**Kick-off: folding camera drone**

We need a folding camera drone with four rotors, for travellers and hobby photographers. They carry it in a day bag and fly it outdoors in dry weather, mostly with little training. We plan 60,000 a year.

**Carrying**
- Folded, with everything fitted: at most 205 x 110 x 115 mm.
- Folds and opens by hand, with nothing to take off.
- Take-off mass at most 420 g.
- Stands on a flat floor, folded or open, with the camera free to move.

**Flying**
- 0.38 hours (about 23 minutes) a charge, at a mean draw of 55 W. Our cell supplier builds 7.4 V packs.
- Full lift at least 1.8 times the weight, for gusts.
- Holds its place by satellite, and near the ground without it.
- Shows the pilot at dusk which way it faces.

**Pictures and safety**
- 3840 x 2160 pictures, from straight ahead to straight down. The horizon stays level while the aircraft banks up to 20°.
- Looks for obstacles all round, one full sweep in 2 seconds or less. This unit must come off by hand, since some buyers will fly without it. Whatever it emits must be harmless to bystanders.

**What it must work with**
- Our handset, on 2.4 GHz, and the user's phone, on 5 GHz Wi-Fi.
- Any USB-C charger. The user changes the battery in the field without tools.

**How we make things**
We are a plastics moulder with a hand assembly line. Our toolroom builds moulds that open in one straight line; a side slide is for the rare piece that can't do without one. Assemblers work with screwdrivers and small fixtures, so parts should drop in and stay put while the next one goes on.

---

### What the flight time and the bag ask for

Bought parts come to about 196 g, of which the cells are 128 g. As a mass budget I take the 336 g of a like aircraft with a turret, which leaves 140 g for mouldings, boards, wires and screws. My estimate by groups is nearer 365 g, so I check lift against that too.

In 0.38 h at 55 W the aircraft uses 20.9 Wh. A 3.8 Ah pack at 7.4 V holds 28.1 Wh, so a quarter stays in reserve.

Rotor size decides the draw. Air power in hover falls as the diameter grows. Rotors of 100 mm would need 1.48 times the power of 148 mm ones. If 50 W of the 55 W goes to the rotors, the draw rises to 79 W, and even an emptied pack lasts only 21 minutes. I take 148 mm.

### Getting four large rotors into the bag

Opened, the motors stand about 306 mm apart on the diagonal, so the arms must fold. A horizontal fold axis would put the full lift on the latch: 1.9 N x 103 mm = 0.2 N m. With vertical axes the lift does not turn the fold at all.

Folded side by side at one height, the two arms on each flank would add a beam's width of about 10 mm a side. That makes 117 mm, over the limit. So I stack them. The front arms fold rearward at the top and the rear arms forward beneath them, with pivots 28.2 mm apart in height. The rear arm's blades then pass more than 5 mm under the front arm.

A rigid propeller on the folded front arm would reach 74 mm past its motor and make the aircraft 239 mm long. Each blade therefore swings on its own screw, lies along the arm when folded, and is flung open by the spin. Opened, the front blades pass about 9 mm from the shell.

### Balancing the pack against the camera

The pack slides in from the tail, low in the middle. On top, it would take the obstacle sensor's place. Its cells lie 14 mm behind the rotors' centre: 128 g x 14 mm is about 1,800 g mm. The gimbal group, some 24 g, hangs 69 mm ahead of it and gives about 1,700 g mm.

The speed-control board lies under the pack, close to its plug and the arms' leads. The flight board lies over it. The satellite receiver sits behind the sensor turret under plain plastic.

### Rotors and motors

At 11,500 rpm I estimate 1.9 N and 0.017 N m for each rotor, to be confirmed on a thrust stand. Four give 7.6 N. The 1503 motors turn 2,200 rpm/V, or 0.0043 N m/A, so each draws 3.9 A against its 5 A rating. Together that is at most 16 A from a 25 A pack.

Hover at 365 g takes 0.9 N a rotor and about 0.008 N m, inside the motor's continuous 0.012 N m. Full lift lies between that and the 0.020 N m peak, so it is for bursts.

A blade of about 1 g with its centre 35 mm out pulls some 50 N at full speed. That is about 6 MPa in the blade's PA6 root; the lift's bending adds to it, and both must be checked against fatigue before release. The M2 shoulder screw depends on being tight under its shoulder, so it gets thread locker and a spin test. Diagonal rotors share a hand, which gives control in yaw.

### A fold that holds itself at both ends

Each root turns on a 5.2 mm post of the shell above, and one long screw draws the post into a socket below. If the post alone took the lift's 0.2 N m, its thin end would see about 17 MPa, under half of the 40 MPa or so at which ABS yields.

A spring presses an acetal cam on to ramps 1.4 mm high over 22° of turn, or 3.65 mm per radian. At a stop, 11 N gives 0.04 N m before friction, against a motor reaction of 0.017 N m. The arm springs home over the last 17°. A separate lock button would hold harder, but the user could forget it.

### A level horizon without losing pixels

A fixed camera could be levelled by turning and cropping its picture. At 20° of bank that leaves about 2,480 pixels across, not 3,840. So the camera gets a roll motor and a tilt motor, with ±25° of roll, and tilt from 25° up to 90° down.

Each motor is rated at 0.0008 N m. That holds 20 g with its centre 4 mm off the axis, and the roll motor's load, camera and yoke together, should weigh no more.

The gimbal's frame rests on four hollow silicone balls of about 0.5 N/mm each. Under 24 g it bounces at about 46 Hz, a third of the rotors' speed in hover, so little of their shake reaches the lens.

### Looking all round with one sensor

Fixed rangefinders leave gaps between their narrow beams. One class 1 laser rangefinder on a panning head covers every bearing. At 240°/s it sweeps the circle in 1.5 s.

A micro servo turns it through 18 and 22 teeth. A full turn of the head asks 440° of the servo, which is all it has, so it must be centred at assembly. The turret latches into the top cover by two squeeze tabs, and six flat pads meet spring pins below.

With the turret off, grit or a loose screw could fall through its opening, short the flight board and bring the aircraft down on someone. So every aircraft is packed with a lid that snaps in by the same tabs. It is the turret's base, moulded with a core pin 1.2 mm shorter, which leaves the neck closed, so it needs no mould of its own. The slits beside its tabs are at most 1.4 mm wide, and the smallest screw head is 1.9 mm. The lid isn't in the model yet, which shows the turret in its place.

### Mouldings that open in one line

At this volume nearly all structural pieces are injection moulded. Shells, arms, legs and cases are ABS, mostly with walls of 1.1 to 1.2 mm. The visor and light diffusers are PC, and the gimbal frame and yoke PC-ABS. Arms are open troughs closed by a cover, so they need no slide. The gimbal frame has one, for the roll motor's face. The blade screws are cold headed with rolled threads.

### Wires through moving joints

Each arm carries three motor wires and three light wires to one plug. Front arms add an antenna lead, since the 2.4 and 5 GHz strips stand in the front legs, clear of battery and boards. The bundle wraps the hub always in the same sense. Opening winds on 12.5 mm, and a loop in the body has 18 mm to give. The camera's leads pass through a hollow trunnion and make a loop behind the yoke.

### Building it on its back

Arms, camera and gimbal are built first, and the flight board goes into the upper shell. The shell is then laid on its back. Visor, front arms, springs and cams drop in, and the lower shell closes over them. The speed-control board, rear arms and belly cover follow. The top cover, front blades, turret and battery come last.

The battery comes out by two side latches. The top cover's screws are driven from below with the battery out, so a flight board can be reached without taking the hinges apart.

### Check against the brief

- **Folded size:** met; about 183 x 97 x 104 mm with the blades laid straight, within 205 x 110 x 115 mm.
- **Folding by hand:** met; nothing comes off. The rear arms must fold first and open last, or the front legs strike them. The effort is to be tested.
- **Mass:** met on estimate at about 365 g of the 420 g allowed; to be weighed.
- **Standing:** met; with the camera down and fully rolled, about 2 mm stays free.
- **0.38 h at 55 W:** met on energy; the draw is to be tested.
- **Lift:** 2.3 times the weight at 336 g and 2.1 at 365 g, on estimated thrust; to be tested.
- **Holding place:** satellite receiver and downward camera fitted; to be tested.
- **Facing at dusk:** a colour light under each arm and one in the nose; to be tested.
- **Pictures:** resolution met; angles met in hover. When the aircraft brakes nose-up, the view falls short of straight down; the tilt must be extended past 90°. In fast flight, with the camera 25° up to look ahead, the shell's nose starts about 6° above its line of sight and cuts off the top of the picture. The nose must be shortened or the camera moved forward. A wide lens may also catch the front blades; to be tested.
- **Obstacles:** 1.5 s at rated speed, class 1, off by hand: met. Each bearing is seen only in passing and at one height, so fast flight would outrun it. The flight controller must therefore cap the speed where the aircraft still stops short of what the sensor finds, which makes flights slower. The cap's value is to be set by test before release.
- **Handset, phone and USB-C:** fitted. Charging at 1 A takes about four hours, and at least 1.7 A at 5 V; from a weaker charger the circuit must draw less, which takes longer.
- **Battery change:** met, without tools, but only with the front arms open, since folded they cover the latches.
- **One-line moulds:** met, but for the gimbal frame's slide and a core pin in the damper mould.
- **Hand assembly:** parts drop in and stay, but fixtures must hold the gimbal while its roll motor is screwed to the frame, and the top cover while its screws go in from below.

The weak spots that stay open: motors and gimbal are unsealed, the turret turns in plain plastic, hard landings on the ABS legs are untested, and only pulling the battery isolates the supply. Dust, wear and drop tests must show whether they need mesh, a bush and thicker legs, and a label must say to pull the battery before touching the rotors. With the turret off, the flight board is covered only if the user snaps the lid in, and fine grit can still pass the slits beside the lid's tabs. So the board needs an insulating coating. Its spring pins must stay bare: the 5 V one is behind a resettable fuse, and the signal pins need series resistors against shorts.

design.py (build123d, millimetres) builds the pieces and their assembly, and ends with product, the parts list, where each made piece names the folder of its shop programs. Its other words: bodies: what moves as one, the first standing still; joins: how the copies of a body hold; joints: a tree, each at 0 in the pose drawn; stops: copies that meet at the end of a range; couples: gears, screws, belts and cables; followers: pushed along until they touch; springs: their two ends; cables: drawn only; order: each copy with the way it comes from, and how far; show: about six seconds of the product at work; limbs: a latch, tab or flap that bends as part of its piece; yearly: how many are made in a year; spec: the ratings, loads, sizes and flows of such a product; drives: what moves each axis; tools: tool points with their payload; balances: it walks, flies, swims or balances. Part 1 of 3:

FILE: design.py
"""Foldable camera quadcopter, folded: nose toward -y, the aircraft's left at +x."""
import math
from bisect import bisect
from functools import cache

from build123d import *


# Mouldings and screws
WALL, THIN, DRAFT = 1.2, 1.1, 1.0
BLEND, ROOT_BLEND = WALL / 2, WALL / 4  # radii of the inside corners: between walls, and at the roots of ribs and bosses
PILOT, CLEAR, HEAD, BOSS, WELL = 1.35, 1.9, 3.6, 3.7, 5.6  # 1.7 mm screws: pilot, clearance, counterbore, boss, counterbored boss
FINE_PILOT, FINE_CLEAR, FINE_HEAD, FINE_BOSS, FINE_WELL = 1.1, 1.6, 2.9, 3.2, 4.8  # the same for 1.4 mm screws

# Boards, in their own frames
BOARD_T, BOARD_R, BOARD_HOLE, WIRE_PITCH = 1.0, 3, 2.0, 1.8
LIGHT_SIZE, LIGHT_R, LIGHT_WIRES_Y = (6.2, 17), 0.5, -5.4
ESC_BRIDGES, BRIDGES_Y, PHASE_PITCH, ESC_PLUG_Y, ESC_R, ESC_NOTCH = (9.2, 24.2), 6, 5.6, -33.1, 1, (8.6, 12.8, 5)  # notch: x from and to, depth
ARM_PLUG, ARM_PLUG_PITCH, ARM_PLUG_REACH = ["C", "+5V", "B", "LIGHTS", "GND", "A"], 2.0, 7.4  # Molex Pico-Lock 2.0, 6 A a contact; reach: from the bridge to its mouth
FLIGHT_SOCKETS = {"ribbon": (-7.9, -1), "video": (4.0, -1), "gimbal": (11.9, -1), "satellite": (9, 1), "nose": (-9, 1)}  # JST SH: x, and the front (-1) or rear (1) edge
RIBBON = ["FUSED", "FUSED", "GND", "SPEED4", "SPEED2", "HOLD", "LIGHTS", "CURRENT", "SPEED1", "SPEED3", "GND", "+5V"]
GIMBAL_SOCKETS = {"roll": (-6, 13, 180), "tilt": (6, 13, 180), "link": (14, 2, 90), "sensor": (-14, 1.5, -90)}  # JST SH: the mouth's place and its turn from -y

# Body. An outline lists its corners (x, y, radius) on the +x side, from the nose to the tail.
BELLY_Z, FLOOR_Z, LEDGE_Z, TRAY_Z, SPLIT_Z, DECK_Z, SEAM_Z, CROWN_Z = 12.8, 27.9, 33.5, 41.0, 44.3, 55.9, 63.6, 69.2
FLANK_X, TUB_X, TUB_Y, TAIL_Y, BELLY_END = 25.8, 21.3, -26.0, 64.0, 72.0
LEAN, DECK_SLOPE, BEVEL_Z, BEVEL_TILT = 3.0, 0.26, 59.2, 1.5
NOSE = [(0, -88.6, 90), (22.0, -85.8, 17), (30.9, -61, 60), (37.4, -26, 3)]
PLAN = [*NOSE, (FLANK_X, -12, 2), (FLANK_X, 78.6, 18)]
TRAY = [*NOSE, (FLANK_X, -12, 2), (FLANK_X, TAIL_Y, 2)]
SPINE = [(17.6, -65.4, 19.5), (24.8, -28, 110), (24.8, 77.6, 17)]
TUB = [(TUB_X, TUB_Y, 4), (TUB_X, TAIL_Y, 2)]
BELLY = [(TUB_X, TUB_Y, 4), (TUB_X, BELLY_END, 4)]
LEDGE = [(20.5, 36, 0), (36, 53.6, 2), (35, TAIL_Y, 2), (20.5, TAIL_Y, 0)]
EAR = [(17, 46, 0), (23, 46, 0), (33.6, 52.6, 4), (33.6, 64, 8), (29.6, 76.4, 2), (24.4, 76.4, 2), (21.6, BELLY_END + 0.6, 0), (17, 65, 0)]
ARM_SLOT = [(26.6, -10.5, 0), (23, -15, 0), (23, -28, 0), (28.6, -36.9, 0), (45, -51.4, 0), (45, -10.5, 0)]  # its front edge backs the open arm's stop
VISOR = [(-100, SPLIT_Z, 0), (-55.2, SPLIT_Z, 0), (-60.4, 56.3, 2.4), (-100, 56.3, 0)]  # (y, z, radius)
VISOR_PLAY = 0.04
SHOULDER_EDGE = [(25.8, -13.5, 63.7), (36.2, -25.9, 60.6)]
CROWN_R, CROWN_LONG_R, CROWN_Y, COVER_BEVEL = 170, 1500, 5, 3.0
NOSE_SCREW, LEDGE_SCREW = (20, -71), (26, 47)
COVER_SCREWS = [(side * x, y) for x, y in ((18.4, -33.8), (14, 66)) for side in (1, -1)]  # driven from below, with the battery out
COVER_SEAT, DRIVER_WAY = DECK_Z + 4, 4.2
FLIGHT_AT, FLIGHT_SIZE, FLIGHT_HOLES = (0, -2, 59.4), (38, 58), (15.5, 18)
ESC_AT, ESC_SIZE, ESC_HOLE_X, ESC_HOLE_YS, ESC_REST_Y = (0, 14, 24.4), (38, 76), 16, (-34.5, BRIDGES_Y), 33
WIRE_SLOT, TOWER, TOWER_RAIL = (9.9, 13.8, -24.4, -7), (7, -6, -0.2), (8.6, -4.4)  # in the tub's floor; the battery plug's half width, y from and to, and its rails
VIDEO_AT, VIDEO_HOLES, GPS_AT, DOWN_Y = (0, 2, 16.6), (12.5, 13), (0, 44, DECK_Z + WALL), 28
NOSE_LIGHT = (0, -79, 48)

# Arms, in their own frame: the pivot is the origin, z = 0 the seam to the cover, +y along the arm, +x outward.
FRONT_PIVOT, REAR_PIVOT = (28.3, -25.5, 47.0), (27.0, 57.0, 18.8)
FRONT_FOLD, REAR_FOLD = 125, 120
FRONT_MOTOR, REAR_MOTOR = (5.2, 102.8), (8.6, 107.4)
ROOT_ROWS = [(0, 1, 7.5, 10.6), (5, 1, 8.7, 11.0), (10, 1, 9.8, 11.3), (17, 1, 10.4, 11.3)]  # y, inner x, outer x, height
FRONT_ROWS = [*ROOT_ROWS, (40, 1, 10.6, 11.0), (65, 0.7, 11.2, 10.0), (85, -0.6, 12.9, 8.9), (100, -2.0, 14.2, 8.3)]
REAR_ROWS = [*ROOT_ROWS, (45, 1, 10.5, 10.8), (70, 1, 10.6, 10.0), (90, 1.6, 11.8, 8.9), (105, 2.4, 14.0, 8.3)]
ROOT_R, ROOT_H, CUP_R, CUP_H, SEAT_Z = 7.8, 8.7, 10.0, 8.7, 4.6
FRONT_RELIEF, REAR_RELIEF = 16.8, 8.4  # the beam is as low as the root to this radius
ARM_SCREWS, CUP_SCREW, COVER_SCREW_Z, LIGHT_AT, HEEL_Y = [(4.8, 31), (4.8, 78)], (7.3, 2.0), 0.1, (5.8, 60), 17
STOP_Y, MOTOR_FLOOR = (7, 10.4), 1.8  # where the shoulder meets the open arm; the floor under the motor
WIRE_X, WIRE_Z, WIRE_R, WIRE_BEND, WIRE_EXIT = 5.0, 4.7, 5.65, 3.6, 135  # the harness in the root: it wraps the hub, and leaves it at this angle
SLEEVE_Y, SLEEVE_SIZE, SLEEVE_WALL, SLEEVE_L, WINDOW = 11, (4.0, 5.6), 0.9, 5, (136, 290)
JOURNAL, POST_TIP, PILOT_Z, SEAT_FLOOR, HUB_Z, HUB_D_OUT, THRUST_D, ROOT_GAP = 5.2, -3.3, 4.6, -4.8, 6.9, 9.3, 7.4, 0.2
CAM_D, CAM_T, CAM_Z, LUG_R, LUG_W, LOBE_R = 10.2, 2.6, -1.1, 6.1, 2.4, 3.9
LOBE_H, LOBE_TIP, RAMP, CAM_RISE = 1.4, 3, 22, 1.1  # lobes 1.4 high on ramps of 22 degrees' turn; at a stop the cam is 1.1 down a ramp and presses the arm home
PLATEAU_Z, COLLAR_H = CAM_Z - LOBE_H + CAM_RISE, CAM_Z + CAM_T + CAM_RISE
SPRING_D, SPRING_WIRE, SPRING_FREE, SPRING_Z = 7.2, 0.8, 9.0, CAM_Z + WALL  # 11 N at a stop, 17 N between
FRONT_LEG_AT, RAKE, FOOT_H, LEG_SCREW = (6.3, 105.5), 15, 2.8, (6.2, -0.2)
FRONT_LEG = [(8.6, 9.6, 2.0), (5.9, 7.0, 1.4), (5.0, 5.8, 1.4)]  # width, length and radius at the top, the ankle and the sole
REAR_LEG = [(8.4, 7.4, 1.6), (5.2, 5.0, 1.2), (3.9, 3.8, 1.2)]
REAR_LEG_AT, STEM_D, LEG_BLEND = (8.6, 107.6), 2.4, 1.4
ANTENNA_ON_WALL, ANTENNA_L = Pos(2.34, 0, -1) * Rot(0, 0.83, 0), 38  # in a front leg

# Rotors
BELL_R, BELL_Z, MOTOR_H, MOTOR_BOLT_R, BLADE_X = 9.1, 4.4, 10.6, 5.5, 5.0
HUB_D, HUB_H, SHOULDER_D, SHOULDER_H, BLADE_HEAD = 6.1, 5.0, 3.0, 3.5, 4.0
BLADE_BOLT, BLADE_PITCH, BLADE_THREAD, THREAD_RELIEF, BLADE_HEAD_H, SOCKET = 2, 0.4, 2.6, 0.5, 1.1, (1.5, 0.9)  # M2
# span, leading edge x and z, trailing edge x and z, thickness
BLADE_ROWS = [(0, 2.0, 3.3, -2.0, 1.5, 1.9), (4, 3.2, 4.0, -3.4, 1.1, 1.8), (10, 5.6, 5.2, -5.4, 0.7, 1.6), (18, 6.5, 5.6, -7.0, 0.6, 1.5),
              (28, 6.4, 5.5, -7.9, 1.3, 1.4), (41, 5.9, 5.3, -7.5, 2.4, 1.3), (53, 5.2, 5.1, -5.8, 3.2, 1.2), (62, 4.5, 4.9, -3.8, 3.7, 1.0), (69, 3.8, 4.8, -1.4, 4.2, 0.9)]
CAMBER = 0.04  # 148 x 66 mm: 1.9 N and 0.017 N m at 11,500 rpm
EDGE_LAND = 0.5  # the finest trailing edge that the mould fills in plain nylon

# Gimbal, about the point where its axes cross
GIMBAL_AT = (0, -54.5, 23.4)
CAMERA_W, CAMERA_R, CAMERA_FRONT, CAMERA_REAR, RING_FRONT = 29.2, 9.4, 15.6, 8.2, 16.6
LENS_X = CAMERA_R - CAMERA_W / 2
LENS_D, EYE_D, EYES = 14.4, 5.2, [(6.4, 4.2), (6.2, -2.6)]
CAMERA_SCREWS = [(2.6, 6.3), (2.6, -6.3)]
CHEEK_X, CHEEK_R, YOKE_X, YOKE_IN, YOKE_BACK, YOKE_H = 15.1, 8.4, 20.2, 12.2, 18.0, 7.4
YOKE_SCREWS, CHEEK_SCREWS = ([(x, y), (-x, y)] for x, y in ((9.7, 15.1), (17.15, -6.8)))
CHEEK_PILOT, CHEEK_CLEAR, CHEEK_HEAD, CHEEK_SEAT = 0.8, 1.15, 2.05, 1.0  # 1 mm screws
CAN_D, FLANGE_D, FLANGE_FLATS, FLANGE_T, BASE_T, DRIVE_L, DRIVE_BOLT = 9.6, 12.0, 10.0, 1.2, 2.0, 8.9, 3.5
TILT_X, ROLL_Y, BEARING_X, TRUNNION_X, TRUNNION_FLANGE, YOKE_SEAT = 18.9, 24.6, 16.0, 11.2, (9, 7.4), 1.8
DAMPERS, FRAME_Z = [(side * 17.5, y) for y in (-62, -43) for side in (1, -1)], 47.6
DAMPER_D, DAMPER_WALL, DAMPER_NECK, DAMPER_BORE = 7.4, 0.55, 5.4, 4.2  # hollow balls of 30 Shore A
GIMBAL_BOARD_AT, GIMBAL_BOARD_SIZE, GIMBAL_BOARD_HOLES, TRUNNION_BORE = (0, -60, 49.6), (28, 26), [(10.5, -9.5), (-10.5, -9.5)], 4.2

# Turret, about its axis, z = 0 on its seat
TURRET_AT = (0, -6, 68.4)
BASE = [(14.5, -14.5, 14.4), (14.5, 25.5, 5)]
SKIRT_H, BASE_H, BASE_INSET, NECK_R, NECK_Z = 4.6, 11.3, 4.2, 9.0, 12.0
HEAD_W, HEAD_H, HEAD_R, HEAD_Z, HEAD_FRONT, HEAD_BACK, FACE_T = 23.4, 16.4, 4.2, 27.0, -6.8, 11.6, 4.8
EAR_X, EAR_Y, EAR_UP, EAR_DOWN, EAR_SCREW = 15.0, (-3.4, 8.2), 3.6, 7.4, (12.6, 0.8)
LASER_EYE, RETURN_EYE = (2.1, 0.7), (-6.3, -0.2)
TAB_Y, TAB_ROOT, BARB_DROP, BARB_REACH, HOOK = (-2.3, 8.3), 10, 1.9, 0.9, 25
SHAFT_D, GEAR_SEAT, GEAR_FLAT = 7.0, 6.0, 2.5
MODULE, GEAR_TEETH, PINION_TEETH, GEAR_Z, GEAR_T, PINION_TOP = 0.5, 22, 18, 4.9, 3.0, 0.9
SERVO_Y = MODULE * (GEAR_TEETH + PINION_TEETH) / 2
SERVO_BOX, SERVO_LUG = (4.1, 6, 22, -10.6, 4.4), 2  # half width, y from and to, z from and to; it reaches down through the flight board
FLOOR_SCREWS, LASER_SCREW = [(8.6, 15), (-8.6, 15), (0, -9.2)], (6.6, 7.8)
PLUG_AT, PLUG_SIZE, PLUG_PITCH, PLUG_PAD = (8.8, 3), (5.1, 7.6), 2.54, 1.9  # six flat pads on the flight board's spring pins

# Battery, about the middle of its front face at the seam
BATTERY_AT, CASE_X, CASE_L, CASE_DOWN, CASE_UP, CASE_WALL = (0, -16, 44.6), 19.8, 92, 15.4, 11.0, THIN
PACK = (18.2, 7, 83, -14.3, 7.6)  # half width, y from and to, z from and to; 2.3 mm above it stay free, for 10% of swelling
CELL_SEAM = (PACK[3] + PACK[4]) / 2
GAUGE_Y, GAUGE_SIZE, GAUGE_R, GAUGE_WIRES, GAUGE_TAP, USB_X, LAMP_XS = 86.2, (35, 17), 0.5, (12.2, 6.2), (14.6, 4.2), -9.2, (4.6, 7.2, 9.8, 12.4)
LATCH_X, LATCH_T, LATCH_ROOT, LATCH_END, LATCH_H, BARB, CATCH_X = 20.8, 2.2, 63, 87, 8, 1.1, 23.1


def taper(height, degrees=DRAFT):
    return abs(height) * math.tan(math.radians(degrees))


def polar(radius, degrees, about=(0, 0)):
    return about[0] + radius * math.cos(math.radians(degrees)), about[1] + radius * math.sin(math.radians(degrees))


def both(half):
    """A whole outline from its +x half."""
    return [*half, *((-x, y, r) for x, y, r in reversed(half) if x)]


def oblong(x0, x1, y0, y1, r=0.0):
    return [(x0, y0, r), (x1, y0, r), (x1, y1, r), (x0, y1, r)]


def centred(width, length, r=0.0, at=(0, 0)):
    return oblong(at[0] - width / 2, at[0] + width / 2, at[1] - length / 2, at[1] + length / 2, r)


def corners_of(at, half):
    return [(at[0] + i * half[0], at[1] + j * half[1]) for j in (-1, 1) for i in (1, -1)]


def contour(corners, z=0.0, inset=0.0):
    """The closed wire round corners (x, y, radius), moved inward by inset."""
    if sum(a[0] * b[1] - a[1] * b[0] for a, b in zip(corners, [*corners[1:], corners[0]])) < 0:
        corners = corners[::-1]
    points, turns = [Vector(x, y, z) for x, y, _ in corners], []
    for k, point in enumerate(points):
        a, b = (point - points[k - 1]).normalized(), (points[(k + 1) % len(points)] - point).normalized()
        turn = math.atan2(a.cross(b).Z, a.dot(b))
        point += Vector(-a.Y - b.Y, a.X + b.X) * (inset / (1 + a.dot(b)))
        r = corners[k][2] and max(corners[k][2] - math.copysign(1, turn) * inset, 0.2)
        reach = r * math.tan(abs(turn) / 2)
        turns.append((point - a * reach, r and point + (b - a).normalized() * (r / math.cos(turn / 2) - r), point + b * reach))
    edges = []
    for (start, middle, end), (following, _, _) in zip(turns, [*turns[1:], turns[0]]):
        if isinstance(middle, Vector):
            edges.append(Edge.make_three_point_arc(start, middle, end))
        edges.append(Edge.make_line(end, following))
    return Wire(edges)


def stack(corners, *levels):
    """A ruled loft of one outline through levels (z, inset)."""
    return Solid.make_loft([contour(corners, z, inset) for z, inset in sorted(levels)], ruled=True)


def prism(corners, z0, z1, inset=0.0):
    return Solid.extrude(Face(contour(corners, z0, inset)), (0, 0, z1 - z0))


def block(x0, x1, y0, y1, z0, z1):
    return prism(oblong(x0, x1, y0, y1), z0, z1)


def rib(corners, root, tip, draft=DRAFT):
    """Has its outline at the tip, and widens toward the root."""
    return stack(corners, (root, -taper(tip - root, draft)), (tip, 0))


def turned(profile, at=(0, 0)):
    """A solid of revolution about z from corners (radius, z) or (radius, z, corner radius)."""
    section = Face(Plane.XZ * contour([(*corner, 0)[:3] for corner in profile]))
    return Pos(*at) * Solid.revolve(section, 360, Axis.Z)


def rod(d, z0, z1, at=(0, 0)):
    return Solid.make_cylinder(d / 2, abs(z1 - z0), Plane((*at, min(z0, z1))))


def peg(d, root, tip, at=(0, 0), draft=DRAFT):
    """A boss or core pin: d at its tip, wider at its root."""
    return turned([(0, root), (d / 2 + taper(tip - root, draft), root), (d / 2, tip), (0, tip)], at)


def pilot(d, mouth, floor, at=(0, 0)):
    """The hole for a tapping screw: d at half its depth."""
    return peg(d - taper(floor - mouth, 0.8), mouth, floor, at, 0.8)


def wedge(x0, x1, y0, y1, depth=8, draft=DRAFT):
    """A pocket across a seam at z = 0, with draft into both halves."""
    return stack(oblong(x0, x1, y0, y1), (-depth, taper(depth, draft)), (0, 0), (depth, taper(depth, draft)))


def handed(shape, side):
    return shape if side > 0 else shape.mirror(Plane.YZ)


def pair(*shapes):
    return [handed(shape, side) for shape in shapes for side in (1, -1)]


def even(rows, count):
    """Rows at even steps along their first column, on smooth curves that never overshoot."""
    rates = [[(v - u) / (b[0] - a[0]) for u, v in zip(a, b)] for a, b in zip(rows, rows[1:])]
    slopes = [rates[0], *([2 * p * q / (p + q) if p * q > 0 else 0 for p, q in zip(a, b)] for a, b in zip(rates, rates[1:])), rates[-1]]
    out = []
    for i in range(count):
        s = rows[0][0] + (rows[-1][0] - rows[0][0]) * i / (count - 1)
        k = min(bisect([row[0] for row in rows], s), len(rows) - 1) - 1
        h = rows[k + 1][0] - rows[k][0]
        t = (s - rows[k][0]) / h
        out.append([(1 + 2 * t) * (1 - t) ** 2 * a + t * (1 - t) ** 2 * h * p + t * t * (3 - 2 * t) * b + t * t * (t - 1) * h * q
                    for a, b, p, q in zip(rows[k], rows[k + 1], slopes[k], slopes[k + 1])])
    return out


ABOVE = block(-200, 200, -200, 200, 0, 200)
BELOW = block(-200, 200, -200, 200, -200, 0)
SIDEWAYS = Rot(0, 90, 0)  # lays z along +x
FORWARD = Rot(90, 0, 0)  # lays z along -y, and y along +z


def level_edges(shape, z):
    return [edge for edge in shape.edges() if all(abs((edge @ t).Z - z) < 1e-4 for t in (0, 0.5, 1))]


def rounded(shape, z, radius=BLEND):
    """With a fillet on its edges at the level z."""
    return shape.fillet(radius, level_edges(shape, z))


def footed(z, *shapes, radius=ROOT_BLEND):
    """Bosses and ribs with a fillet round their roots, where they stand on the level z or hang from it."""
    ground = Pos(0, 0, z) * (BELOW if shapes[0].center().Z > z else ABOVE)
    whole = ground.fuse(*shapes)
    return whole.fillet(radius, [edge for edge in level_edges(whole, z) if edge not in level_edges(ground, z)]) - ground


def inside_corners(shape, where=lambda point: True):
    """The edges at which two faces meet in a hollow of 120 degrees or less, chosen by their middles."""
    faces, corners = {}, []
    for face in shape.faces():
        for edge in face.edges():
            faces.setdefault(edge, []).append(face)
    for edge, meeting in faces.items():
        if len(meeting) == 2 and where(middle := edge @ 0.5):
            a, b = (face.normal_at(middle) for face in meeting)
            if a.get_angle(b) > 60 and a.cross(b).dot(edge % 0.5) < 0:
                corners.append(edge)
    return corners


# ---------------------------------------------------------------- Arms
@cache
def arm_form(front, wall=0.0):
    """Root, beam and motor cup as one body; with a wall, the room inside, which is open below."""
    rows, motor = (FRONT_ROWS, FRONT_MOTOR) if front else (REAR_ROWS, REAR_MOTOR)
    sections = []
    for y, inner, outer, top in even(rows, 21):
        lean, low, r = taper(top, 2.5), taper(4, 2.5), min(3.6, 0.42 * (outer - inner))
        sections.append(FORWARD * contour([(inner - low, -4, 0), (outer + low, -4, 0), (outer - lean, top, r), (inner + lean, top, 0.8 * r)], -y, wall))
    reach = (FRONT_RELIEF if front else REAR_RELIEF) + wall / 2
    relief = turned([(0, ROOT_H - wall), (reach, ROOT_H - wall), (reach + 9, ROOT_H + 5 - wall), (0, ROOT_H + 5 - wall)])
    root = turned([(0, -2), (ROOT_R + 0.05 - wall, -2), (ROOT_R - 0.2 - wall, ROOT_H - wall, 1.6 - wall), (0, ROOT_H - wall)])
    with BuildPart() as form:
        add(Solid.make_loft(sections))
        add(relief, mode=Mode.SUBTRACT)
        add(root)
        if wall:
            floor = SEAT_Z - MOTOR_FLOOR + THIN - wall
            add(peg(2 * (CUP_R - 1.2 + wall), CUP_H + 3, floor, motor), mode=Mode.SUBTRACT)
            add(rounded(peg(2 * (CUP_R - wall - 0.1), -2, floor, motor), floor))
        else:
            add(turned([(0, -2), (CUP_R + 0.05, -2), (CUP_R - 0.2, CUP_H, 0.5), (0, CUP_H)], motor))
        add(Pos(0, 0, -1 if wall else 0) * BELOW, mode=Mode.SUBTRACT)
    return form.part.solid()


@cache
def arm_outline(front):
    return arm_form(front).faces().filter_by(Plane.XY).sort_by(Axis.Z)[0]


def motor_bolts(motor=(0, 0), first=90):
    return [polar(MOTOR_BOLT_R, first + 120 * k, motor) for k in range(3)]


def motor_vents(motor, top, angles=(30, 150, 270)):  # between the bolts
    return [rod(2.2, -1, top, polar(5, angle, motor)) for angle in angles]


def cup_screws(front):
    (x, y), (across, along) = (FRONT_LEG_AT, LEG_SCREW) if front else (REAR_MOTOR, CUP_SCREW)
    return [(x + side * across, y + along) for side in (1, -1)]


def lobe(half):
    """A tooth that hangs from z = 0, half degrees to each side of +x at its tip, with helical flanks."""
    section = lambda angle, z: Rot(0, 0, angle) * FORWARD * contour(oblong(1.5, 8, z, 0.4))
    return Solid.make_loft([section(way * angle, z) for way, angle, z in ((-1, half + 1.1 * RAMP, 0.1 * LOBE_H), (-1, half, -LOBE_H), (1, half, -LOBE_H), (1, half + 1.1 * RAMP, 0.1 * LOBE_H))], ruled=True)


def arm_windows(front):
    """The wires' ways out of the root and into the cup."""
    x, y = FRONT_MOTOR if front else REAR_MOTOR
    fan = lambda radius, less: [(*polar(radius, WINDOW[0] + less + k * (WINDOW[1] - WINDOW[0] - 2 * less) / 3), 0) for k in range(4)]
    return [rib([*fan(10, 0), *fan(5, 0)[::-1]], -1, HUB_Z - 0.1, 3), rib(oblong(x - 1.6, x + 1.6, y - 11.5, y - 8.1), -1, 7.0, 3)]


def root_bore():
    r = JOURNAL / 2 + 0.08
    return turned([(0, HUB_Z), (r, HUB_Z), (r + 0.02, ROOT_H - 0.3), (r + 0.4, ROOT_H + 0.1), (0, ROOT_H + 0.1)])


@cache
def arm(front):
    motor, inside, over = FRONT_MOTOR if front else REAR_MOTOR, arm_form(front, THIN / 2), COLLAR_H + 0.2
    with BuildPart() as part:
        add(arm_form(front))
        add(arm_form(front, THIN), mode=Mode.SUBTRACT)
        add(rounded(peg(2 * CUP_R - 2.8, CUP_H + 1, SEAT_Z, motor), SEAT_Z, 0.4), mode=Mode.SUBTRACT)  # the blend ends at the rim of the motor's base
        add(arm_windows(front), mode=Mode.SUBTRACT)
        add([rod(1.8, 0, SEAT_Z + 1, at) for at in motor_bolts(motor)] + [rod(4.4, 0, SEAT_Z + 1, motor), *motor_vents(motor, SEAT_Z + 1, (30, 270) if front else (30, 150, 270))], mode=Mode.SUBTRACT)
        # two bosses and two posts that carry the leg: in front they clamp its flange to the cover
        add([*(peg(FINE_BOSS, SEAT_Z - 0.5, WALL * front, at) for at in cup_screws(front)), *(rib(centred(THIN, 1.2, 0, (motor[0] + x, motor[1] - 3.0)), SEAT_Z - 0.5, WALL * front) for x in (1.6, -1.6))])
        add([rod(FINE_PILOT, -1, SEAT_Z, at) for at in cup_screws(front)], mode=Mode.SUBTRACT)
        # both walls are thick where the beam is low: they carry the landing and the stop's force, and hold the wires' sleeve
        inner, outer = WIRE_X - SLEEVE_SIZE[0] / 2 - 0.07, WIRE_X + SLEEVE_SIZE[0] / 2 + 0.07
        add(rib([(outer, 2, 0), (12, 2, 0), (12, 27, 0), (9.6, 27, 0), (outer, 19, 0)], 11, 0.3).cut(peg(2 * (ROOT_R - THIN) + 0.2, -1, over)) & inside)
        add(rib([(0, 7.6, 0), (2.2, 7.6, 0), (inner, 8.8, 0), (inner, 20, 0), (1.8, 27, 0), (0, 27, 0)], 11, 0.3) & inside)
        add(rib([(1.0, 5.2, 0), (3.4, 5.2, 0), (3.4, 7.4, 0), (1.0, 6.4, 0)], -1, HUB_Z), mode=Mode.SUBTRACT)
        # hub: a pocket for the detent spring, a drum for the wires, and ribs to the wall
        add([footed(ROOT_H - THIN, peg(HUB_D_OUT, ROOT_H - 0.5, over), radius=BLEND), *(Rot(0, 0, angle) * rib(oblong(4.2, reach, -0.55, 0.55), ROOT_H - 0.5, over) for angle, reach in ((28, 8.6), (-35, 7.1)))])
        add([peg(SPRING_D + 0.2, 0, HUB_Z), root_bore()], mode=Mode.SUBTRACT)
        for x, y in ARM_SCREWS:
            add(peg(FINE_BOSS, 11, 1.3, (x, y)).fuse(rib(oblong(1, x, y - 0.5, y + 0.5), 11, 1.6)) & inside)
            add(rod(FINE_PILOT, 0, 7, (x, y)), mode=Mode.SUBTRACT)
    return part.part


def leg_loft(sizes, heights, rake, inset=0.0):
    """A taper along z between level faces, for a leg that leans by rake."""
    return Solid.make_loft([Pos(0, 0, z / math.cos(math.radians(rake))) * Rot(-rake, 0, 0) * contour(centred(*size), 0, inset) for size, z in zip(sizes, heights)], ruled=True)


def leg_length(pivot):
    return pivot[2] - WALL - FOOT_H


def heel_x(front):
    """Where the flank lies beside the heel that stops the fold."""
    return FLANK_X - FRONT_PIVOT[0] if front else TUB_X - REAR_PIVOT[0]


def cam_way():
    """The bore and the slots in a cover, in which the cam slides; the slots clear the gate's scar on the end of a lug."""
    return [peg(CAM_D + 0.16, COLLAR_H + 0.1, -2, draft=0.5), rib(centred(2 * LUG_R + 1.1, LUG_W + 0.12), 0, -2, 0.5), rib(centred(2 * ROOT_R, LUG_W + 0.16), COLLAR_H + 0.1, 0, 0.5)]


@cache
def arm_cover(front):
    motor = FRONT_MOTOR if front else REAR_MOTOR
    with BuildPart() as part:
        add(Solid.extrude(arm_outline(front), (0, 0, -WALL)))
        fillet(part.edges().group_by(Axis.Z)[0], 0.6 if front else 0.9)
        add(prism([(2.5, HEEL_Y - 4, 0), (2.5, HEEL_Y + 12, 0), (heel_x(front), HEEL_Y + 4, 1), (heel_x(front), HEEL_Y, 1)], -WALL, 0))
        # a collar centres it in the root, guides the cam, and keys it by two slots
        add(turned([(0, 0), (ROOT_R - THIN - 0.1, 0), (ROOT_R - THIN - 0.17, COLLAR_H - 0.3), (ROOT_R - THIN - 0.4, COLLAR_H), (0, COLLAR_H)]))
        add(cam_way(), mode=Mode.SUBTRACT)
        for at in ARM_SCREWS:
            add(rod(FINE_WELL, 0, 1.3, at))
            add([rod(FINE_HEAD, -2, COVER_SCREW_Z, at), rod(FINE_CLEAR, -2, 2, at)], mode=Mode.SUBTRACT)
        add([rod(FINE_CLEAR, -2, 1, at) for at in cup_screws(front)], mode=Mode.SUBTRACT)
        add(prism(centred(3.6, 9, 1.7, LIGHT_AT), -2, 1), mode=Mode.SUBTRACT)
        add([prism(centred(1.6, 3.4, 0.7, (motor[0] + x, motor[1] - 6.6)), -2, 1) for x in (-2.9, 0, 2.9)], mode=Mode.SUBTRACT)  # air for the motor
        add([prism(centred(5, 1.1, 0, (LIGHT_AT[0], LIGHT_AT[1] + y)), 0, 2.8) for y in (-7.6, 7.6)])
        if front:
            (width, length, radius), shift = FRONT_LEG[0], taper(WALL, RAKE)
            add(prism(centred(width + 0.2, length + shift + 0.2, radius, (FRONT_LEG_AT[0], FRONT_LEG_AT[1] - shift / 2)), -2, 1), mode=Mode.SUBTRACT)
        else:
            length, place = leg_length(REAR_PIVOT), Pos(*REAR_LEG_AT, -WALL)
            add(turned([(7.7, 0), (8.7, 0), (8.6, 1), (7.7, 1)], motor) & block(-20, 30, motor[1] - 4, motor[1], -1, 2))  # lips that centre it in the cup
            add(place * leg_loft(REAR_LEG[:2], (0, -length), 0))
            fillet(ShapeList(edge for edge in part.edges().filter_by_position(Axis.Z, -WALL - 0.01, -WALL + 0.01) if max(abs(v) for v in edge.center() - place.position) < REAR_LEG[0][0] / 2 + 0.1), LEG_BLEND)
            add(place * leg_loft(REAR_LEG[:2], (WALL + 0.1, 2.5 - length), 0, WALL), mode=Mode.SUBTRACT)
            add(place * rod(STEM_D, 3 - length, -length - 1), mode=Mode.SUBTRACT)
    return part.part


def mirrored(shape):
    with BuildPart() as part:
        add(shape.mirror(Plane.YZ))
    return part.part


def make_front_left_arm():
    return arm(True)


def make_front_right_arm():
    return mirrored(arm(True))


def make_rear_right_arm():
    return arm(False)


def make_rear_left_arm():
    return mirrored(arm(False))


def make_front_left_arm_cover():
    return arm_cover(True)


def make_front_right_arm_cover():
    return mirrored(arm_cover(True))


def make_rear_right_arm_cover():
    return arm_cover(False)


def make_rear_left_arm_cover():
    return mirrored(arm_cover(False))


def leg_hollow(more=0.0):
    top, ankle, _ = FRONT_LEG
    return leg_loft([(top[0] - 3.8, top[1] - 3.8, 0.6), (ankle[0] - 2.4, ankle[1] - 2.4, 0.6)], (2 * WALL + 0.5, 2.5 - more - leg_length(FRONT_PIVOT)), RAKE, -more)


def make_front_leg():
    """It passes through the cover from inside; its flange is cemented on it, and the cup's screws clamp both."""
    length, (top, ankle, _) = leg_length(FRONT_PIVOT), FRONT_LEG
    level = lambda height: Pos(0, 0, height / math.cos(math.radians(RAKE))) * Rot(-RAKE, 0, 0)
    flange = both([(5.0, -6.5, 1), (6.9, -3.6, 1), (6.9, 0.8, 1), (3.3, 5.2, 2)])
    with BuildPart() as part:
        add(leg_loft([(top[0] + 0.07, top[1] + 0.07, top[2]), ankle], (WALL, -length), RAKE))
        add(Solid.make_loft([level(height) * contour(flange) for height in (WALL, 2 * WALL)], ruled=True))
        add([leg_hollow(), rod(STEM_D, 5 - length, -5 - length), *pair(prism(oblong(LEG_SCREW[0] - 0.85, 9, LEG_SCREW[1] - 0.7, LEG_SCREW[1] + 1.6, 0.8), 0, 5))], mode=Mode.SUBTRACT)
    return part.part


def make_antenna():  # a stiff strip that slides down the leg, and takes a drop of glue at its mouth
    with BuildPart() as part:
        add(block(-0.6, 0, -1.5, 1.5, -ANTENNA_L, 0))
    return part.part


def foot(sizes, rake):
    with BuildPart() as part:
        add(leg_loft(sizes[1:], (0, -FOOT_H), rake))
        fillet(part.faces().sort_by(Axis.Z)[0].edges(), 0.6)
        add(turned([(0, -1), (STEM_D / 2 - 0.03, -1), (STEM_D / 2 - 0.03, 2.2), (STEM_D / 2 - 0.3, 2.8), (0, 2.8)]))
    return part.part


def make_front_foot():
    return foot(FRONT_LEG, RAKE)


def make_rear_foot():
    return foot(REAR_LEG, 0)


def make_light_diffuser():
    with BuildPart() as part:
        add(prism(centred(3.6, 9, 1.7), -WALL, 0, 0.05))
        add(prism(centred(5.4, 11, 1.7), 0, 1.0))
    return part.part


def make_wire_sleeve():  # slit, so that it goes round the finished harness
    with BuildPart() as part:
        add(prism(centred(*SLEEVE_SIZE, 1.6), 0, SLEEVE_L))
        add([prism(centred(*SLEEVE_SIZE, 1.6), -1, SLEEVE_L + 1, SLEEVE_WALL), block(-0.1, 0.1, 0, SLEEVE_SIZE[1], -1, SLEEVE_L + 1)], mode=Mode.SUBTRACT)
    return part.part


def make_hinge_cam():
    """Turns with the arm by two lugs at its rim, and rides on the shell's ramps, greased"""
    with BuildPart() as part:
        add([turned([(0, 0), (CAM_D / 2, 0), (CAM_D / 2, CAM_T - 0.3), (CAM_D / 2 - 0.3, CAM_T), (0, CAM_T)]), stack(centred(2 * LUG_R, LUG_W), (0, 0), (CAM_T - 0.3, 0), (CAM_T, 0.3))])
        add([Rot(0, 0, angle) * lobe(LOBE_TIP) & rod(CAM_D, -2, 0) - rod(2 * LOBE_R, -3, 1) for angle in (0, 180)])
        add([rod(JOURNAL + 0.06, -1, CAM_T), peg(SPRING_D + 0.3, CAM_T + 0.1, SPRING_Z - CAM_Z)], mode=Mode.SUBTRACT)
    return part.part


def make_hinge_spring():
    return ring(SPRING_D - 2 * SPRING_WIRE, SPRING_D, HUB_Z - SPRING_Z)


@cache
def hinge_seat(front):
    """What a shell carries under an arm's root: the post's socket with the detent's ramps, a thrust arc, ribs and the shoulder that stops the opening."""
    fold, top, socket = FRONT_FOLD if front else REAR_FOLD, -WALL - 0.2, JOURNAL / 2 - 0.03
    ring = turned([(0, SEAT_FLOOR), (5.6, SEAT_FLOOR), (5.53, PLATEAU_Z), (socket + 0.4, PLATEAU_Z), (socket, PLATEAU_Z - 0.4), (socket, POST_TIP), (0, POST_TIP)])
    half = (180 - fold) / 2 + LOBE_TIP - RAMP * (1 - CAM_RISE / LOBE_H)
    ring -= [Pos(0, 0, PLATEAU_Z) * Rot(0, 0, (180 - fold) / 2 + angle) * lobe(half) for angle in (0, 180)]
    arc = turned([(6.6, SEAT_FLOOR), (7.7, SEAT_FLOOR), (7.63, top), (6.67, top)]) & rib(oblong(-9, -3, -9, 9), SEAT_FLOOR - 1, 0)
    ribs = [Rot(0, 0, -angle) * rib(oblong(-0.45, 0.45, 5.4, reach), SEAT_FLOOR, top - 0.2) for angle, reach in ((110, 7.2), (150, 10.4), (225, 9), (300, 8)) if front]
    near, far = STOP_Y
    shoulder = rib([(8.7, near, 0), (12, near, 0), (12, far, 0), (9.4, far, 0)], SEAT_FLOOR, 1.4) - Solid.extrude(Pos(0, 0, top) * arm_outline(front), (0, 0, 4))
    slope = [(11.5, SEAT_FLOOR, 0), (19, SEAT_FLOOR, 0), (12, 1.2, 0), (11.5, 1.2, 0)] if front else [(11.5, SEAT_FLOOR, 0), (15.8, SEAT_FLOOR, 0), (15.8, -2.9, 0), (12, 1.2, 0), (11.5, 1.2, 0)]
    gussets = [FORWARD * prism(slope, -y, -y - THIN) for y in (near + 0.05, far - THIN - 0.05)]
    tie = Rot(0, 0, 42) * rib(oblong(5.4, 12.6, -0.55, 0.55), SEAT_FLOOR, top - 0.2)
    return [footed(SEAT_FLOOR, shape) for shape in (ring, arc, *ribs, *(Rot(0, 0, -fold) * shape for shape in (shoulder, tie, *gussets)))]


def hinge_holes():
    return [rod(HEAD, SEAT_FLOOR - 2, SEAT_FLOOR + 0.3), rod(CLEAR, SEAT_FLOOR, POST_TIP + 0.1)]


def journal(top):
    """The pointed post from above on which root, spring and cam are stacked."""
    tip = JOURNAL / 2 - taper(ROOT_H - POST_TIP, 0.55)
    return turned([(0, POST_TIP), (tip - 0.5, POST_TIP), (tip, POST_TIP + 0.7), (JOURNAL / 2, ROOT_H), (JOURNAL / 2 + taper(top - ROOT_H), top), (0, top)])


def post_holes(top):
    """The hinge screw's way through the post, and its pilot."""
    return [peg(CLEAR, POST_TIP - 0.1, PILOT_Z, draft=0.55), pilot(PILOT, PILOT_Z - 0.1, top)]


FRONT_HINGE, REAR_HINGE = Pos(*FRONT_PIVOT), Pos(*REAR_PIVOT) * Rot(0, 0, 180)  # of the front left and the rear left arm


def at_rear_hinges(*shapes):
    return pair(*(REAR_HINGE * shape.mirror(Plane.YZ) for shape in shapes))


def at_front_hinges(*shapes):
    return pair(*(FRONT_HINGE * shape for shape in shapes))


# ---------------------------------------------------------------- Rotors
def blade_sections(parting=False):
    """Cambered aerofoils with a round nose and a thin trailing edge; with parting, the outline of all that lies under the blade's mid-surface."""
    out, stations = [], (0, 0.03, 0.12, 0.3, 0.5, 0.75, 1)
    for span, lead_x, lead_z, trail_x, trail_z, thick in even(BLADE_ROWS, 15):
        lead, trail = Vector(lead_x, span, lead_z), Vector(trail_x, span, trail_z)
        middle = lambda u: lead + (trail - lead) * u + Vector(0, 0, 4 * CAMBER * u * (1 - u) * (lead_x - trail_x))
        half = lambda u: Vector(0, 0, EDGE_LAND / 2 + (thick - EDGE_LAND) * 1.3 * math.sqrt(u) * (1 - u))
        if parting:
            corners = [lead + Vector(0.1, 0, 0), Vector(40, span, lead_z), Vector(40, span, -40), Vector(-40, span, -40), Vector(-40, span, trail_z), trail - Vector(0.1, 0, 0)]
            out.append(Wire([Edge.make_three_point_arc(corners[-1], middle(0.5), corners[0]), *(Edge.make_line(a, b) for a, b in zip(corners, corners[1:]))]))
        else:
            faces = [Edge.make_spline([middle(u) + half(u) * way for u in stations], parameters=[u ** 0.6 for u in stations]) for way in (1, -1)]
            out.append(Wire([faces[0], Edge.make_line(trail + half(1), trail - half(1)), faces[1], Edge.make_line(lead - half(0), lead + half(0))]))
    return out


@cache
def make_clockwise_blade():
    with BuildPart() as part:
        add(Solid.make_loft(blade_sections()))
        add(turned([(0, 0), (HUB_D / 2, 0, 0.3), (HUB_D / 2, HUB_H, 0.3), (0, HUB_H)]))
        add([rod(SHOULDER_D + 0.14, -1, HUB_H), rod(BLADE_HEAD + 0.4, SHOULDER_H - 0.2, HUB_H + 1)], mode=Mode.SUBTRACT)
    return part.part


def make_anticlockwise_blade():
    return mirrored(make_clockwise_blade())


def make_blade_screw():
    top = SHOULDER_H + BLADE_HEAD_H
    with BuildPart() as part:
        add(turned([(0, -BLADE_THREAD), (BLADE_BOLT / 2, -BLADE_THREAD), (BLADE_BOLT / 2, 0), (SHOULDER_D / 2, 0), (SHOULDER_D / 2, SHOULDER_H), (BLADE_HEAD / 2, SHOULDER_H), (BLADE_HEAD / 2, top, 0.25), (0, top)]))
        with BuildSketch(Plane.XY.offset(top)):
            RegularPolygon(SOCKET[0] / 2, 6, major_radius=False)
        extrude(amount=-SOCKET[1], mode=Mode.SUBTRACT)
    return part.part


def make_motor_stator():
    with BuildPart() as part:
        add(turned([(1.05, 0), (8.2, 0), (8.2, 2.6), (2.9, 2.6), (2.9, 8.2), (1.05, 8.2)]))
        with BuildSketch(Plane.XY.offset(3.6)):  # nine wound teeth
            with PolarLocations(4.7, 9):
                RectangleRounded(4.2, 1.9, 0.5)
        extrude(amount=4.0)
        with BuildSketch(Plane.XY.offset(4.5)):
            Circle(7.5)
            Circle(6.7, mode=Mode.SUBTRACT)
            with PolarLocations(7.1, 9, start_angle=20):
                Rectangle(2, 1, mode=Mode.SUBTRACT)
        extrude(amount=3.0)
        add([rod(1.6, -1, 3, at) for at in motor_bolts()] + motor_vents((0, 0), 2.6), mode=Mode.SUBTRACT)
    return part.part


def make_motor_bell():
    top = MOTOR_H
    with BuildPart() as part:
        add(turned([(0, 0.3), (1, 0.3), (1, 8.3), (2, 8.3), (2, top - 1.3), (7.7, top - 1.3), (7.7, BELL_Z), (BELL_R, BELL_Z), (BELL_R, top - 1.9), (BELL_R - 0.25, top - 1.65),
                    (BELL_R, top - 1.4), (BELL_R, top - 0.5), (BELL_R - 0.5, top), (0.7, top), (0.7, top - 0.6), (0, top - 0.6)]))
        with BuildSketch(Plane.XY.offset(top)) as windows:  # between the spokes
            Circle(7.5)
            Circle(1.9, mode=Mode.SUBTRACT)
            with PolarLocations(4, 6):
                Rectangle(8, 1.2, mode=Mode.SUBTRACT)
            with GridLocations(2 * BLADE_X, 0, 2, 1):
                Circle(2.1, mode=Mode.SUBTRACT)
        extrude(windows.sketch, amount=-1.3, mode=Mode.SUBTRACT)
        add([rod(3.8, top - BLADE_THREAD - 0.1, top - 1, (side * BLADE_X, 0)) for side in (1, -1)])
        add([rod(d, z, top, (side * BLADE_X, 0)) for side in (1, -1) for d, z in ((BLADE_BOLT, top - BLADE_THREAD - 0.2), (BLADE_BOLT + 0.2, top - THREAD_RELIEF))], mode=Mode.SUBTRACT)
    return part.part


# ---------------------------------------------------------------- Shells
def leaning(z):
    return (z - SPLIT_Z) * math.tan(math.radians(LEAN))


def upper_bounds(wall, past=0.0):
    """Leaning sides, a sloping deck and its bevelled edge; past: how far the slope runs on into the well."""
    low, reach = SPLIT_Z - (1 if wall else 0), 40
    edge = both([*NOSE[:3], (37.4, -26, 0), (37.4, 120, 0)])
    return (stack(both(PLAN), (low, wall + leaning(low)), (SEAM_Z + 1, wall + leaning(SEAM_Z + 1))),
            stack(both(SPINE), (20, -reach), (SEAM_Z - wall - (reach - 0.3) * DECK_SLOPE, -reach), (SEAM_Z - wall + past * DECK_SLOPE, past - 0.3)),
            Pos(0, 0, BEVEL_Z - wall / 2) * Rot(BEVEL_TILT, 0, 0) * stack(edge, (-30, -4), (-6, -4), (11, 10.2 + 1.9 * wall)))


@cache
def upper_form(wall=0.0):
    """With a wall, all that lies so deep inside it."""
    flanks, deck, bevel = upper_bounds(wall)
    return (flanks & deck & bevel).solid()


def board_well(wall=0.0):
    """The well under the top cover; its floor is the roof of the battery bay."""
    return stack(both(SPINE), (DECK_Z + wall, wall + 0.2), (SEAM_Z + 1, wall + 0.04))


def upper_room():
    """Under the well and round it, blended where the deck meets the shoulders and the well."""
    flanks, deck, bevel = upper_bounds(WALL, 2)
    room, ring = flanks & deck, deck - board_well()
    shoulders = [room.edges().sort_by_distance((side * 31, -21, SEAM_Z))[0] for side in (1, -1)]
    return room.fillet(BLEND, shoulders) & ring.fillet(BLEND, ring.edges().group_by(Axis.Z)[-1]) & bevel


def upper_coves():
    """Blends along the roof of the battery bay, and in the crotch between a shoulder and the well"""
    x, well = FLANK_X - WALL - leaning(DECK_Z), SPINE[-1][0] - 0.25
    cove = [(x - 1, DECK_Z + 0.3, 0), (x - 1, DECK_Z, 0), (x, DECK_Z, BLEND), (x + taper(1, LEAN), DECK_Z - 1, 0), (x + 0.3, DECK_Z - 1, 0), (x + 0.3, DECK_Z + 0.3, 0)]
    crotch = stack([(well, -13.3, BLEND + 0.1), (well, -18, 0), (well + 3.9, -18, 0)], (DECK_Z - 1, 0), (SEAM_Z, 0.1))
    return pair(FORWARD * prism(cove, 0.5 - TAIL_Y, 11), block(well - 0.3, well + 2, -15.3, -13, DECK_Z, SEAM_Z - 1).cut(crotch) & upper_form(WALL / 2))


def visor_window(play=0.0):
    return Plane.YZ * prism(VISOR, -50, 50, -play)


def upper_notches():
    """Openings in the side wall: visor, front arms and battery."""
    window = Plane.YZ * prism([(-100, SPLIT_Z - 2, 0), (VISOR[1][0] + (VISOR[1][0] - VISOR[2][0]) / 6, SPLIT_Z - 2, 0), *VISOR[2:]], -50, 50)
    return [window, *pair(rib(ARM_SLOT, SPLIT_Z - 2, DECK_Z, 3)), rib(oblong(-40, 40, TAIL_Y + 0.5, 90), SPLIT_Z - 2, DECK_Z, 3)]


def deck_holes():
    return [prism(centred(26, 4.4, 2, (0, -41.5)), DECK_Z - 1, DECK_Z + WALL), *(rod(PILOT, DECK_Z - 1, FLIGHT_AT[2], at) for at in corners_of(FLIGHT_AT, FLIGHT_HOLES)),
            *(peg(d, DECK_Z - 1, top, at) for at in COVER_SCREWS for d, top in ((HEAD, COVER_SEAT), (CLEAR, COVER_SEAT + WALL + 0.1)))]


def shoulder_blend():
    """Rounds the rear edge of a shoulder, and runs out toward the spine."""
    start, end = (Vector(*at) for at in SHOULDER_EDGE)
    along = end - start
    arc = lambda r: Wire([Edge.make_three_point_arc((-1.8 * r, 0.6 * r), (-0.3 * r, -0.25 * r), (0.3 * r, -1.8 * r)), *Wire.make_polygon([(0.3 * r, -1.8 * r), (r, r), (-1.8 * r, 0.6 * r)], close=False).edges()])
    return Solid.make_loft([Plane(at, x_dir=(-along.Y, along.X, 0), z_dir=along) * arc(r) for at, r in ((start, 0.3), (end, 1.2))], ruled=True)


def make_upper_shell():
    lid, floor = SPLIT_Z + THIN, DECK_Z + WALL
    with BuildPart() as part:
        add(upper_form())
        add(pair(shoulder_blend()), mode=Mode.SUBTRACT)
        add(pair(prism(LEDGE, SPLIT_Z, lid)))
        add(upper_room(), mode=Mode.SUBTRACT)
        add([notch - board_well() for notch in upper_notches()], mode=Mode.SUBTRACT)
        add(upper_coves())
        # posts of the front arms, each with three thrust ribs, tied to the well
        add([shape & upper_form(WALL / 2) for shape in at_front_hinges(journal(18), block(-4.6, 0, -1.2, 1.2, ROOT_H + ROOT_GAP, 18), *(Rot(0, 0, angle) * rib(oblong(0, THRUST_D / 2, -0.8, 0.8), 18, ROOT_H) for angle in (60, 180, 300)))])
        add(rounded(board_well(WALL), DECK_Z + WALL), mode=Mode.SUBTRACT)
        fillet(level_edges(part.faces().sort_by(Axis.Z)[-1].inner_wires()[0], SEAM_Z), 0.5)  # leads the top cover's lip in
        add(at_front_hinges(*post_holes(13.4)), mode=Mode.SUBTRACT)
        # bosses for the screws from below, and the ribs that the battery's latches catch behind
        add([shape & upper_form(WALL / 2) for shape in pair(peg(BOSS, SEAM_Z, SPLIT_Z, NOSE_SCREW))])
        add(pair(peg(BOSS, lid, LEDGE_Z + 2.7, LEDGE_SCREW)))
        add(pair(pilot(PILOT, SPLIT_Z - 0.1, SPLIT_Z + 6, NOSE_SCREW), rod(PILOT, LEDGE_Z, LEDGE_Z + 8.7, LEDGE_SCREW)), mode=Mode.SUBTRACT)
        add(pair(rib(oblong(CATCH_X, 24.7, TAIL_Y - WALL, TAIL_Y - 0.2), DECK_Z + 0.5, SPLIT_Z, 0.5)))
        # blends at the roots of the nose's bosses, the ledges' lids and bosses, and the catches
        fillet(inside_corners(part.part, lambda at: at.Y < NOSE_SCREW[1] + BOSS and at.Z > DECK_Z), ROOT_BLEND)
        fillet(inside_corners(part.part, lambda at: abs(at.X) > FLANK_X - 0.5 and abs(at.Z - lid) < 0.01), BLEND)
        fillet(inside_corners(part.part, lambda at: at.Y > LEDGE[0][1] and abs(at.Z - SPLIT_Z) < 0.01), ROOT_BLEND)
        fillet(inside_corners(part.part, lambda at: at.Y > TAIL_Y - 2 and lid + 1 < at.Z < DECK_Z - 1), ROOT_BLEND)
        # in the well: seats of the flight board, the satellite module and the top cover
        add(footed(floor, *(peg(BOSS, floor, FLIGHT_AT[2], at) for at in corners_of(FLIGHT_AT, FLIGHT_HOLES)), *(peg(WELL + 0.2, floor, COVER_SEAT + WALL, at) for at in COVER_SCREWS),
                   prism(centred(24.6, 24.6, 1.5, GPS_AT), floor, DECK_Z + 2.6) - prism(centred(22.6, 22.6, 0.5, GPS_AT), DECK_Z, SEAM_Z)))
        add(deck_holes(), mode=Mode.SUBTRACT)
    return part.part


def wall_band(outer, inner, z0, z1):
    """The layer of the upper shell's side between two depths."""
    form = lambda inset, more: stack(both(PLAN), (z0 - more, inset + leaning(z0 - more)), (z1 + more, inset + leaning(z1 + more)))
    return form(outer, 0) - form(inner, 1)

def make_visor():
    top = VISOR[2][1]
    with BuildPart() as part:
        add(wall_band(0, WALL + 0.2, SPLIT_Z - 1, top + 1))
        add(visor_window(-VISOR_PLAY), mode=Mode.INTERSECT)
        # tabs that stand behind both shells
        for x, y0, y1, tip in ((20, -67, -63, top + 0.8), (5, -95, -80, top - VISOR_PLAY)):
            for tab in pair(block(x, x + (4 if x < 10 else 20), y0, y1, 0, 100)):
                add(wall_band(WALL + 0.15, WALL + 1.1, SPLIT_Z - 1.6, tip) & (tab & prism(both(PLAN), 0, 100, WALL + 0.17)))
    return part.part


def crown(drop):
    """All that lies under the top cover's crowned face, lowered by drop."""
    radius = CROWN_LONG_R - drop
    edge = radius - CROWN_R + math.sqrt(CROWN_R ** 2 - 30 ** 2)
    section = Wire([Edge.make_three_point_arc((-30, 0, edge), (0, 0, radius), (30, 0, edge)), *Wire.make_polygon([(30, 0, edge), (30, 0, edge - 20), (-30, 0, edge - 20), (-30, 0, edge)], close=False).edges()])
    return Pos(0, CROWN_Y, CROWN_Z - CROWN_LONG_R) * Rot(-4, 0, 0) * Solid.revolve(Face(section), 8, Axis.X)


@cache
def cover_form(wall=0.0):
    band = SEAM_Z + 0.7
    if wall:
        return stack(both(SPINE), (SEAM_Z - 1, wall * 1.3), (band, wall * 1.35), (band + 6.8, wall * 1.35 + 2 * COVER_BEVEL)) & crown(wall)
    return stack(both(SPINE), (SEAM_Z, 0.1), (band, 0.15), (band + 6.8, 0.15 + 2 * COVER_BEVEL)) & crown(0)


def turret_opening():
    return [Pos(*TURRET_AT) * shape for shape in (prism(both(BASE), -3, 1, 2.2), block(-14.6, 14.6, -0.2, 6.2, -3, 1))]


def make_top_cover():
    seat = Pos(*TURRET_AT)
    with BuildPart() as part:
        add(cover_form())
        add(cover_form(WALL), mode=Mode.SUBTRACT)
        add(seat * prism(both(BASE), -1.4, -0.1, -1.3) & cover_form(0.3))
        add([seat * prism(both(BASE), 0, 3, -0.15), seat * prism(centred(3.2, 1.6, 0.4, (0, BASE[1][1])), 0, 3)], mode=Mode.SUBTRACT)
        add(turret_opening(), mode=Mode.SUBTRACT)
        # the ledges under which the turret's barbs hook
        side, low = BASE[0][0] + 0.1, 0.1 - BARB_DROP
        add(pair(seat * FORWARD * prism([(side, low, 0), (side + 1.5, low + taper(1.5, HOOK), 0), (side + 1.5, -0.5, 0), (side, -0.5, 0)], -6.2, 0.2)))
        # lip that centres it in the well, and screw bosses
        add(prism(both(SPINE), SEAM_Z - 1, SEAM_Z + 1.7, WALL + 0.2) - prism(both(SPINE), SEAM_Z - 2, SEAM_Z + 2, WALL + 1.1))
        fillet(inside_corners(part.part, lambda at: abs(at.Z - SEAM_Z) < 0.01), 0.5)
        # inside, the bevel blends into the lip and the crown
        fillet([edge for edge in part.edges().filter_by_position(Axis.Z, SEAM_Z + 1, SEAM_Z + 1.7) if edge.bounding_box().size.Z < 0.01], WALL)
        fillet(part.faces().sort_by_distance((*GPS_AT[:2], SEAM_Z))[0].outer_wire().edges(), WALL)
        add([peg(BOSS, CROWN_Z, COVER_SEAT + WALL, at) & crown(WALL / 2) for at in COVER_SCREWS])
        fillet(inside_corners(part.part, lambda at: any(math.dist((at.X, at.Y), screw) < BOSS for screw in COVER_SCREWS)), ROOT_BLEND)
        add([pilot(PILOT, COVER_SEAT + 1, COVER_SEAT + 6.5, at) for at in COVER_SCREWS], mode=Mode.SUBTRACT)
    return part.part


@cache
def lower_form(wall=0.0):
    """Tray, battery tub and rear ledges; with a wall, the room inside."""
    top = SPLIT_Z + (1 if wall else 0)
    ledge = [(max(x, TUB_X - wall + 0.5), y, wall + 0.9) if wall and x < TUB_X else (x, y, r + 0.1 * bool(wall)) for x, y, r in LEDGE]
    tub = stack(both(TUB), (FLOOR_Z + wall, wall), (TRAY_Z + wall + 0.05, wall - taper(TRAY_Z - FLOOR_Z)))
    ledge = stack(ledge, (LEDGE_Z + wall, wall + taper(SPLIT_Z - LEDGE_Z)), (top, wall))
    with BuildPart() as form:
        if wall:
            add(rounded(stack(both(TRAY), (TRAY_Z + wall, wall + 0.1), (top, wall)), TRAY_Z + wall))
            add([rounded(tub, FLOOR_Z + wall), *pair(rounded(ledge, LEDGE_Z + wall))])
        else:
            add([stack(both(TRAY), (TRAY_Z, 0.8), (TRAY_Z + 0.7, 0.12), (top, 0)), tub, *pair(ledge)])
            fillet(inside_corners(form.part, lambda at: abs(at.Z - TRAY_Z) < 0.01 and at.Y < LEDGE[0][1]), BLEND)
            add(pair(footed(LEDGE_Z, tub & Pos(0, 0, LEDGE_Z) * BELOW, radius=BLEND) & stack(LEDGE, (LEDGE_Z - 1, taper(SPLIT_Z - LEDGE_Z + 1)), (top, 0))))
    return form.part.solid()


def battery_mouth():
    return rounded(rib(oblong(WALL - TUB_X, TUB_X - WALL, TAIL_Y - 4, TAIL_Y + 12), SPLIT_Z + 1, FLOOR_Z + WALL, 3), FLOOR_Z + WALL, 0.5)


def tower(more=0.0):
    """The battery plug's section, with a rail on each side."""
    (x, y0, y1), (rail, y) = TOWER, TOWER_RAIL
    return both([(rail, y0, 0), (rail, y, 0), (x, y, 0), (x, y1 + more, 0)])


def esc_holes(y):
    return [(side * ESC_HOLE_X, ESC_AT[1] + y) for side in (1, -1)]


BELLY_SCREWS, ESC_SCREWS = (esc_holes(y) for y in ESC_HOLE_YS)


def lower_holes():
    """Ways for the driver of the top cover's screws, the gimbal frame, its dampers, the battery plug and the wires."""
    return [*(rod(DRIVER_WAY, FLOOR_Z - 1, TRAY_Z + 2, at) for at in COVER_SCREWS),
            prism(oblong(-14, 14, -37, -27.4, 2), TRAY_Z - 0.5, TRAY_Z + 2), *(rod(DAMPER_NECK, TRAY_Z - 1, TRAY_Z + 2, at) for at in DAMPERS),
            Pos(0, BATTERY_AT[1]) * prism(tower(5), FLOOR_Z - 1, FLOOR_Z + WALL + ROOT_BLEND, -0.2), *pair(prism(oblong(*WIRE_SLOT, 1), FLOOR_Z - 1, FLOOR_Z + 2))]


SCREW_SEATS = [(NOSE_SCREW, TRAY_Z, SPLIT_Z), (LEDGE_SCREW, LEDGE_Z, LEDGE_Z + 2.7)]


def lower_screw_holes():
    return [*at_front_hinges(*hinge_holes()), *at_rear_hinges(*post_holes(10.4)), *(rod(PILOT, ESC_AT[2], FLOOR_Z + WALL, at) for at in BELLY_SCREWS + ESC_SCREWS),
            *pair(*(rod(d, z - 1, top - less, at) for at, z, top in SCREW_SEATS for d, less in ((HEAD, WALL), (CLEAR, 0))))]


def barrel_hollows():
    floor = ROOT_H + ROOT_GAP + WALL
    return at_rear_hinges(rounded(peg(9.9, LEDGE_Z - REAR_PIVOT[2] + 2, floor) - peg(BOSS + 0.6, ROOT_H, 11.6), floor))
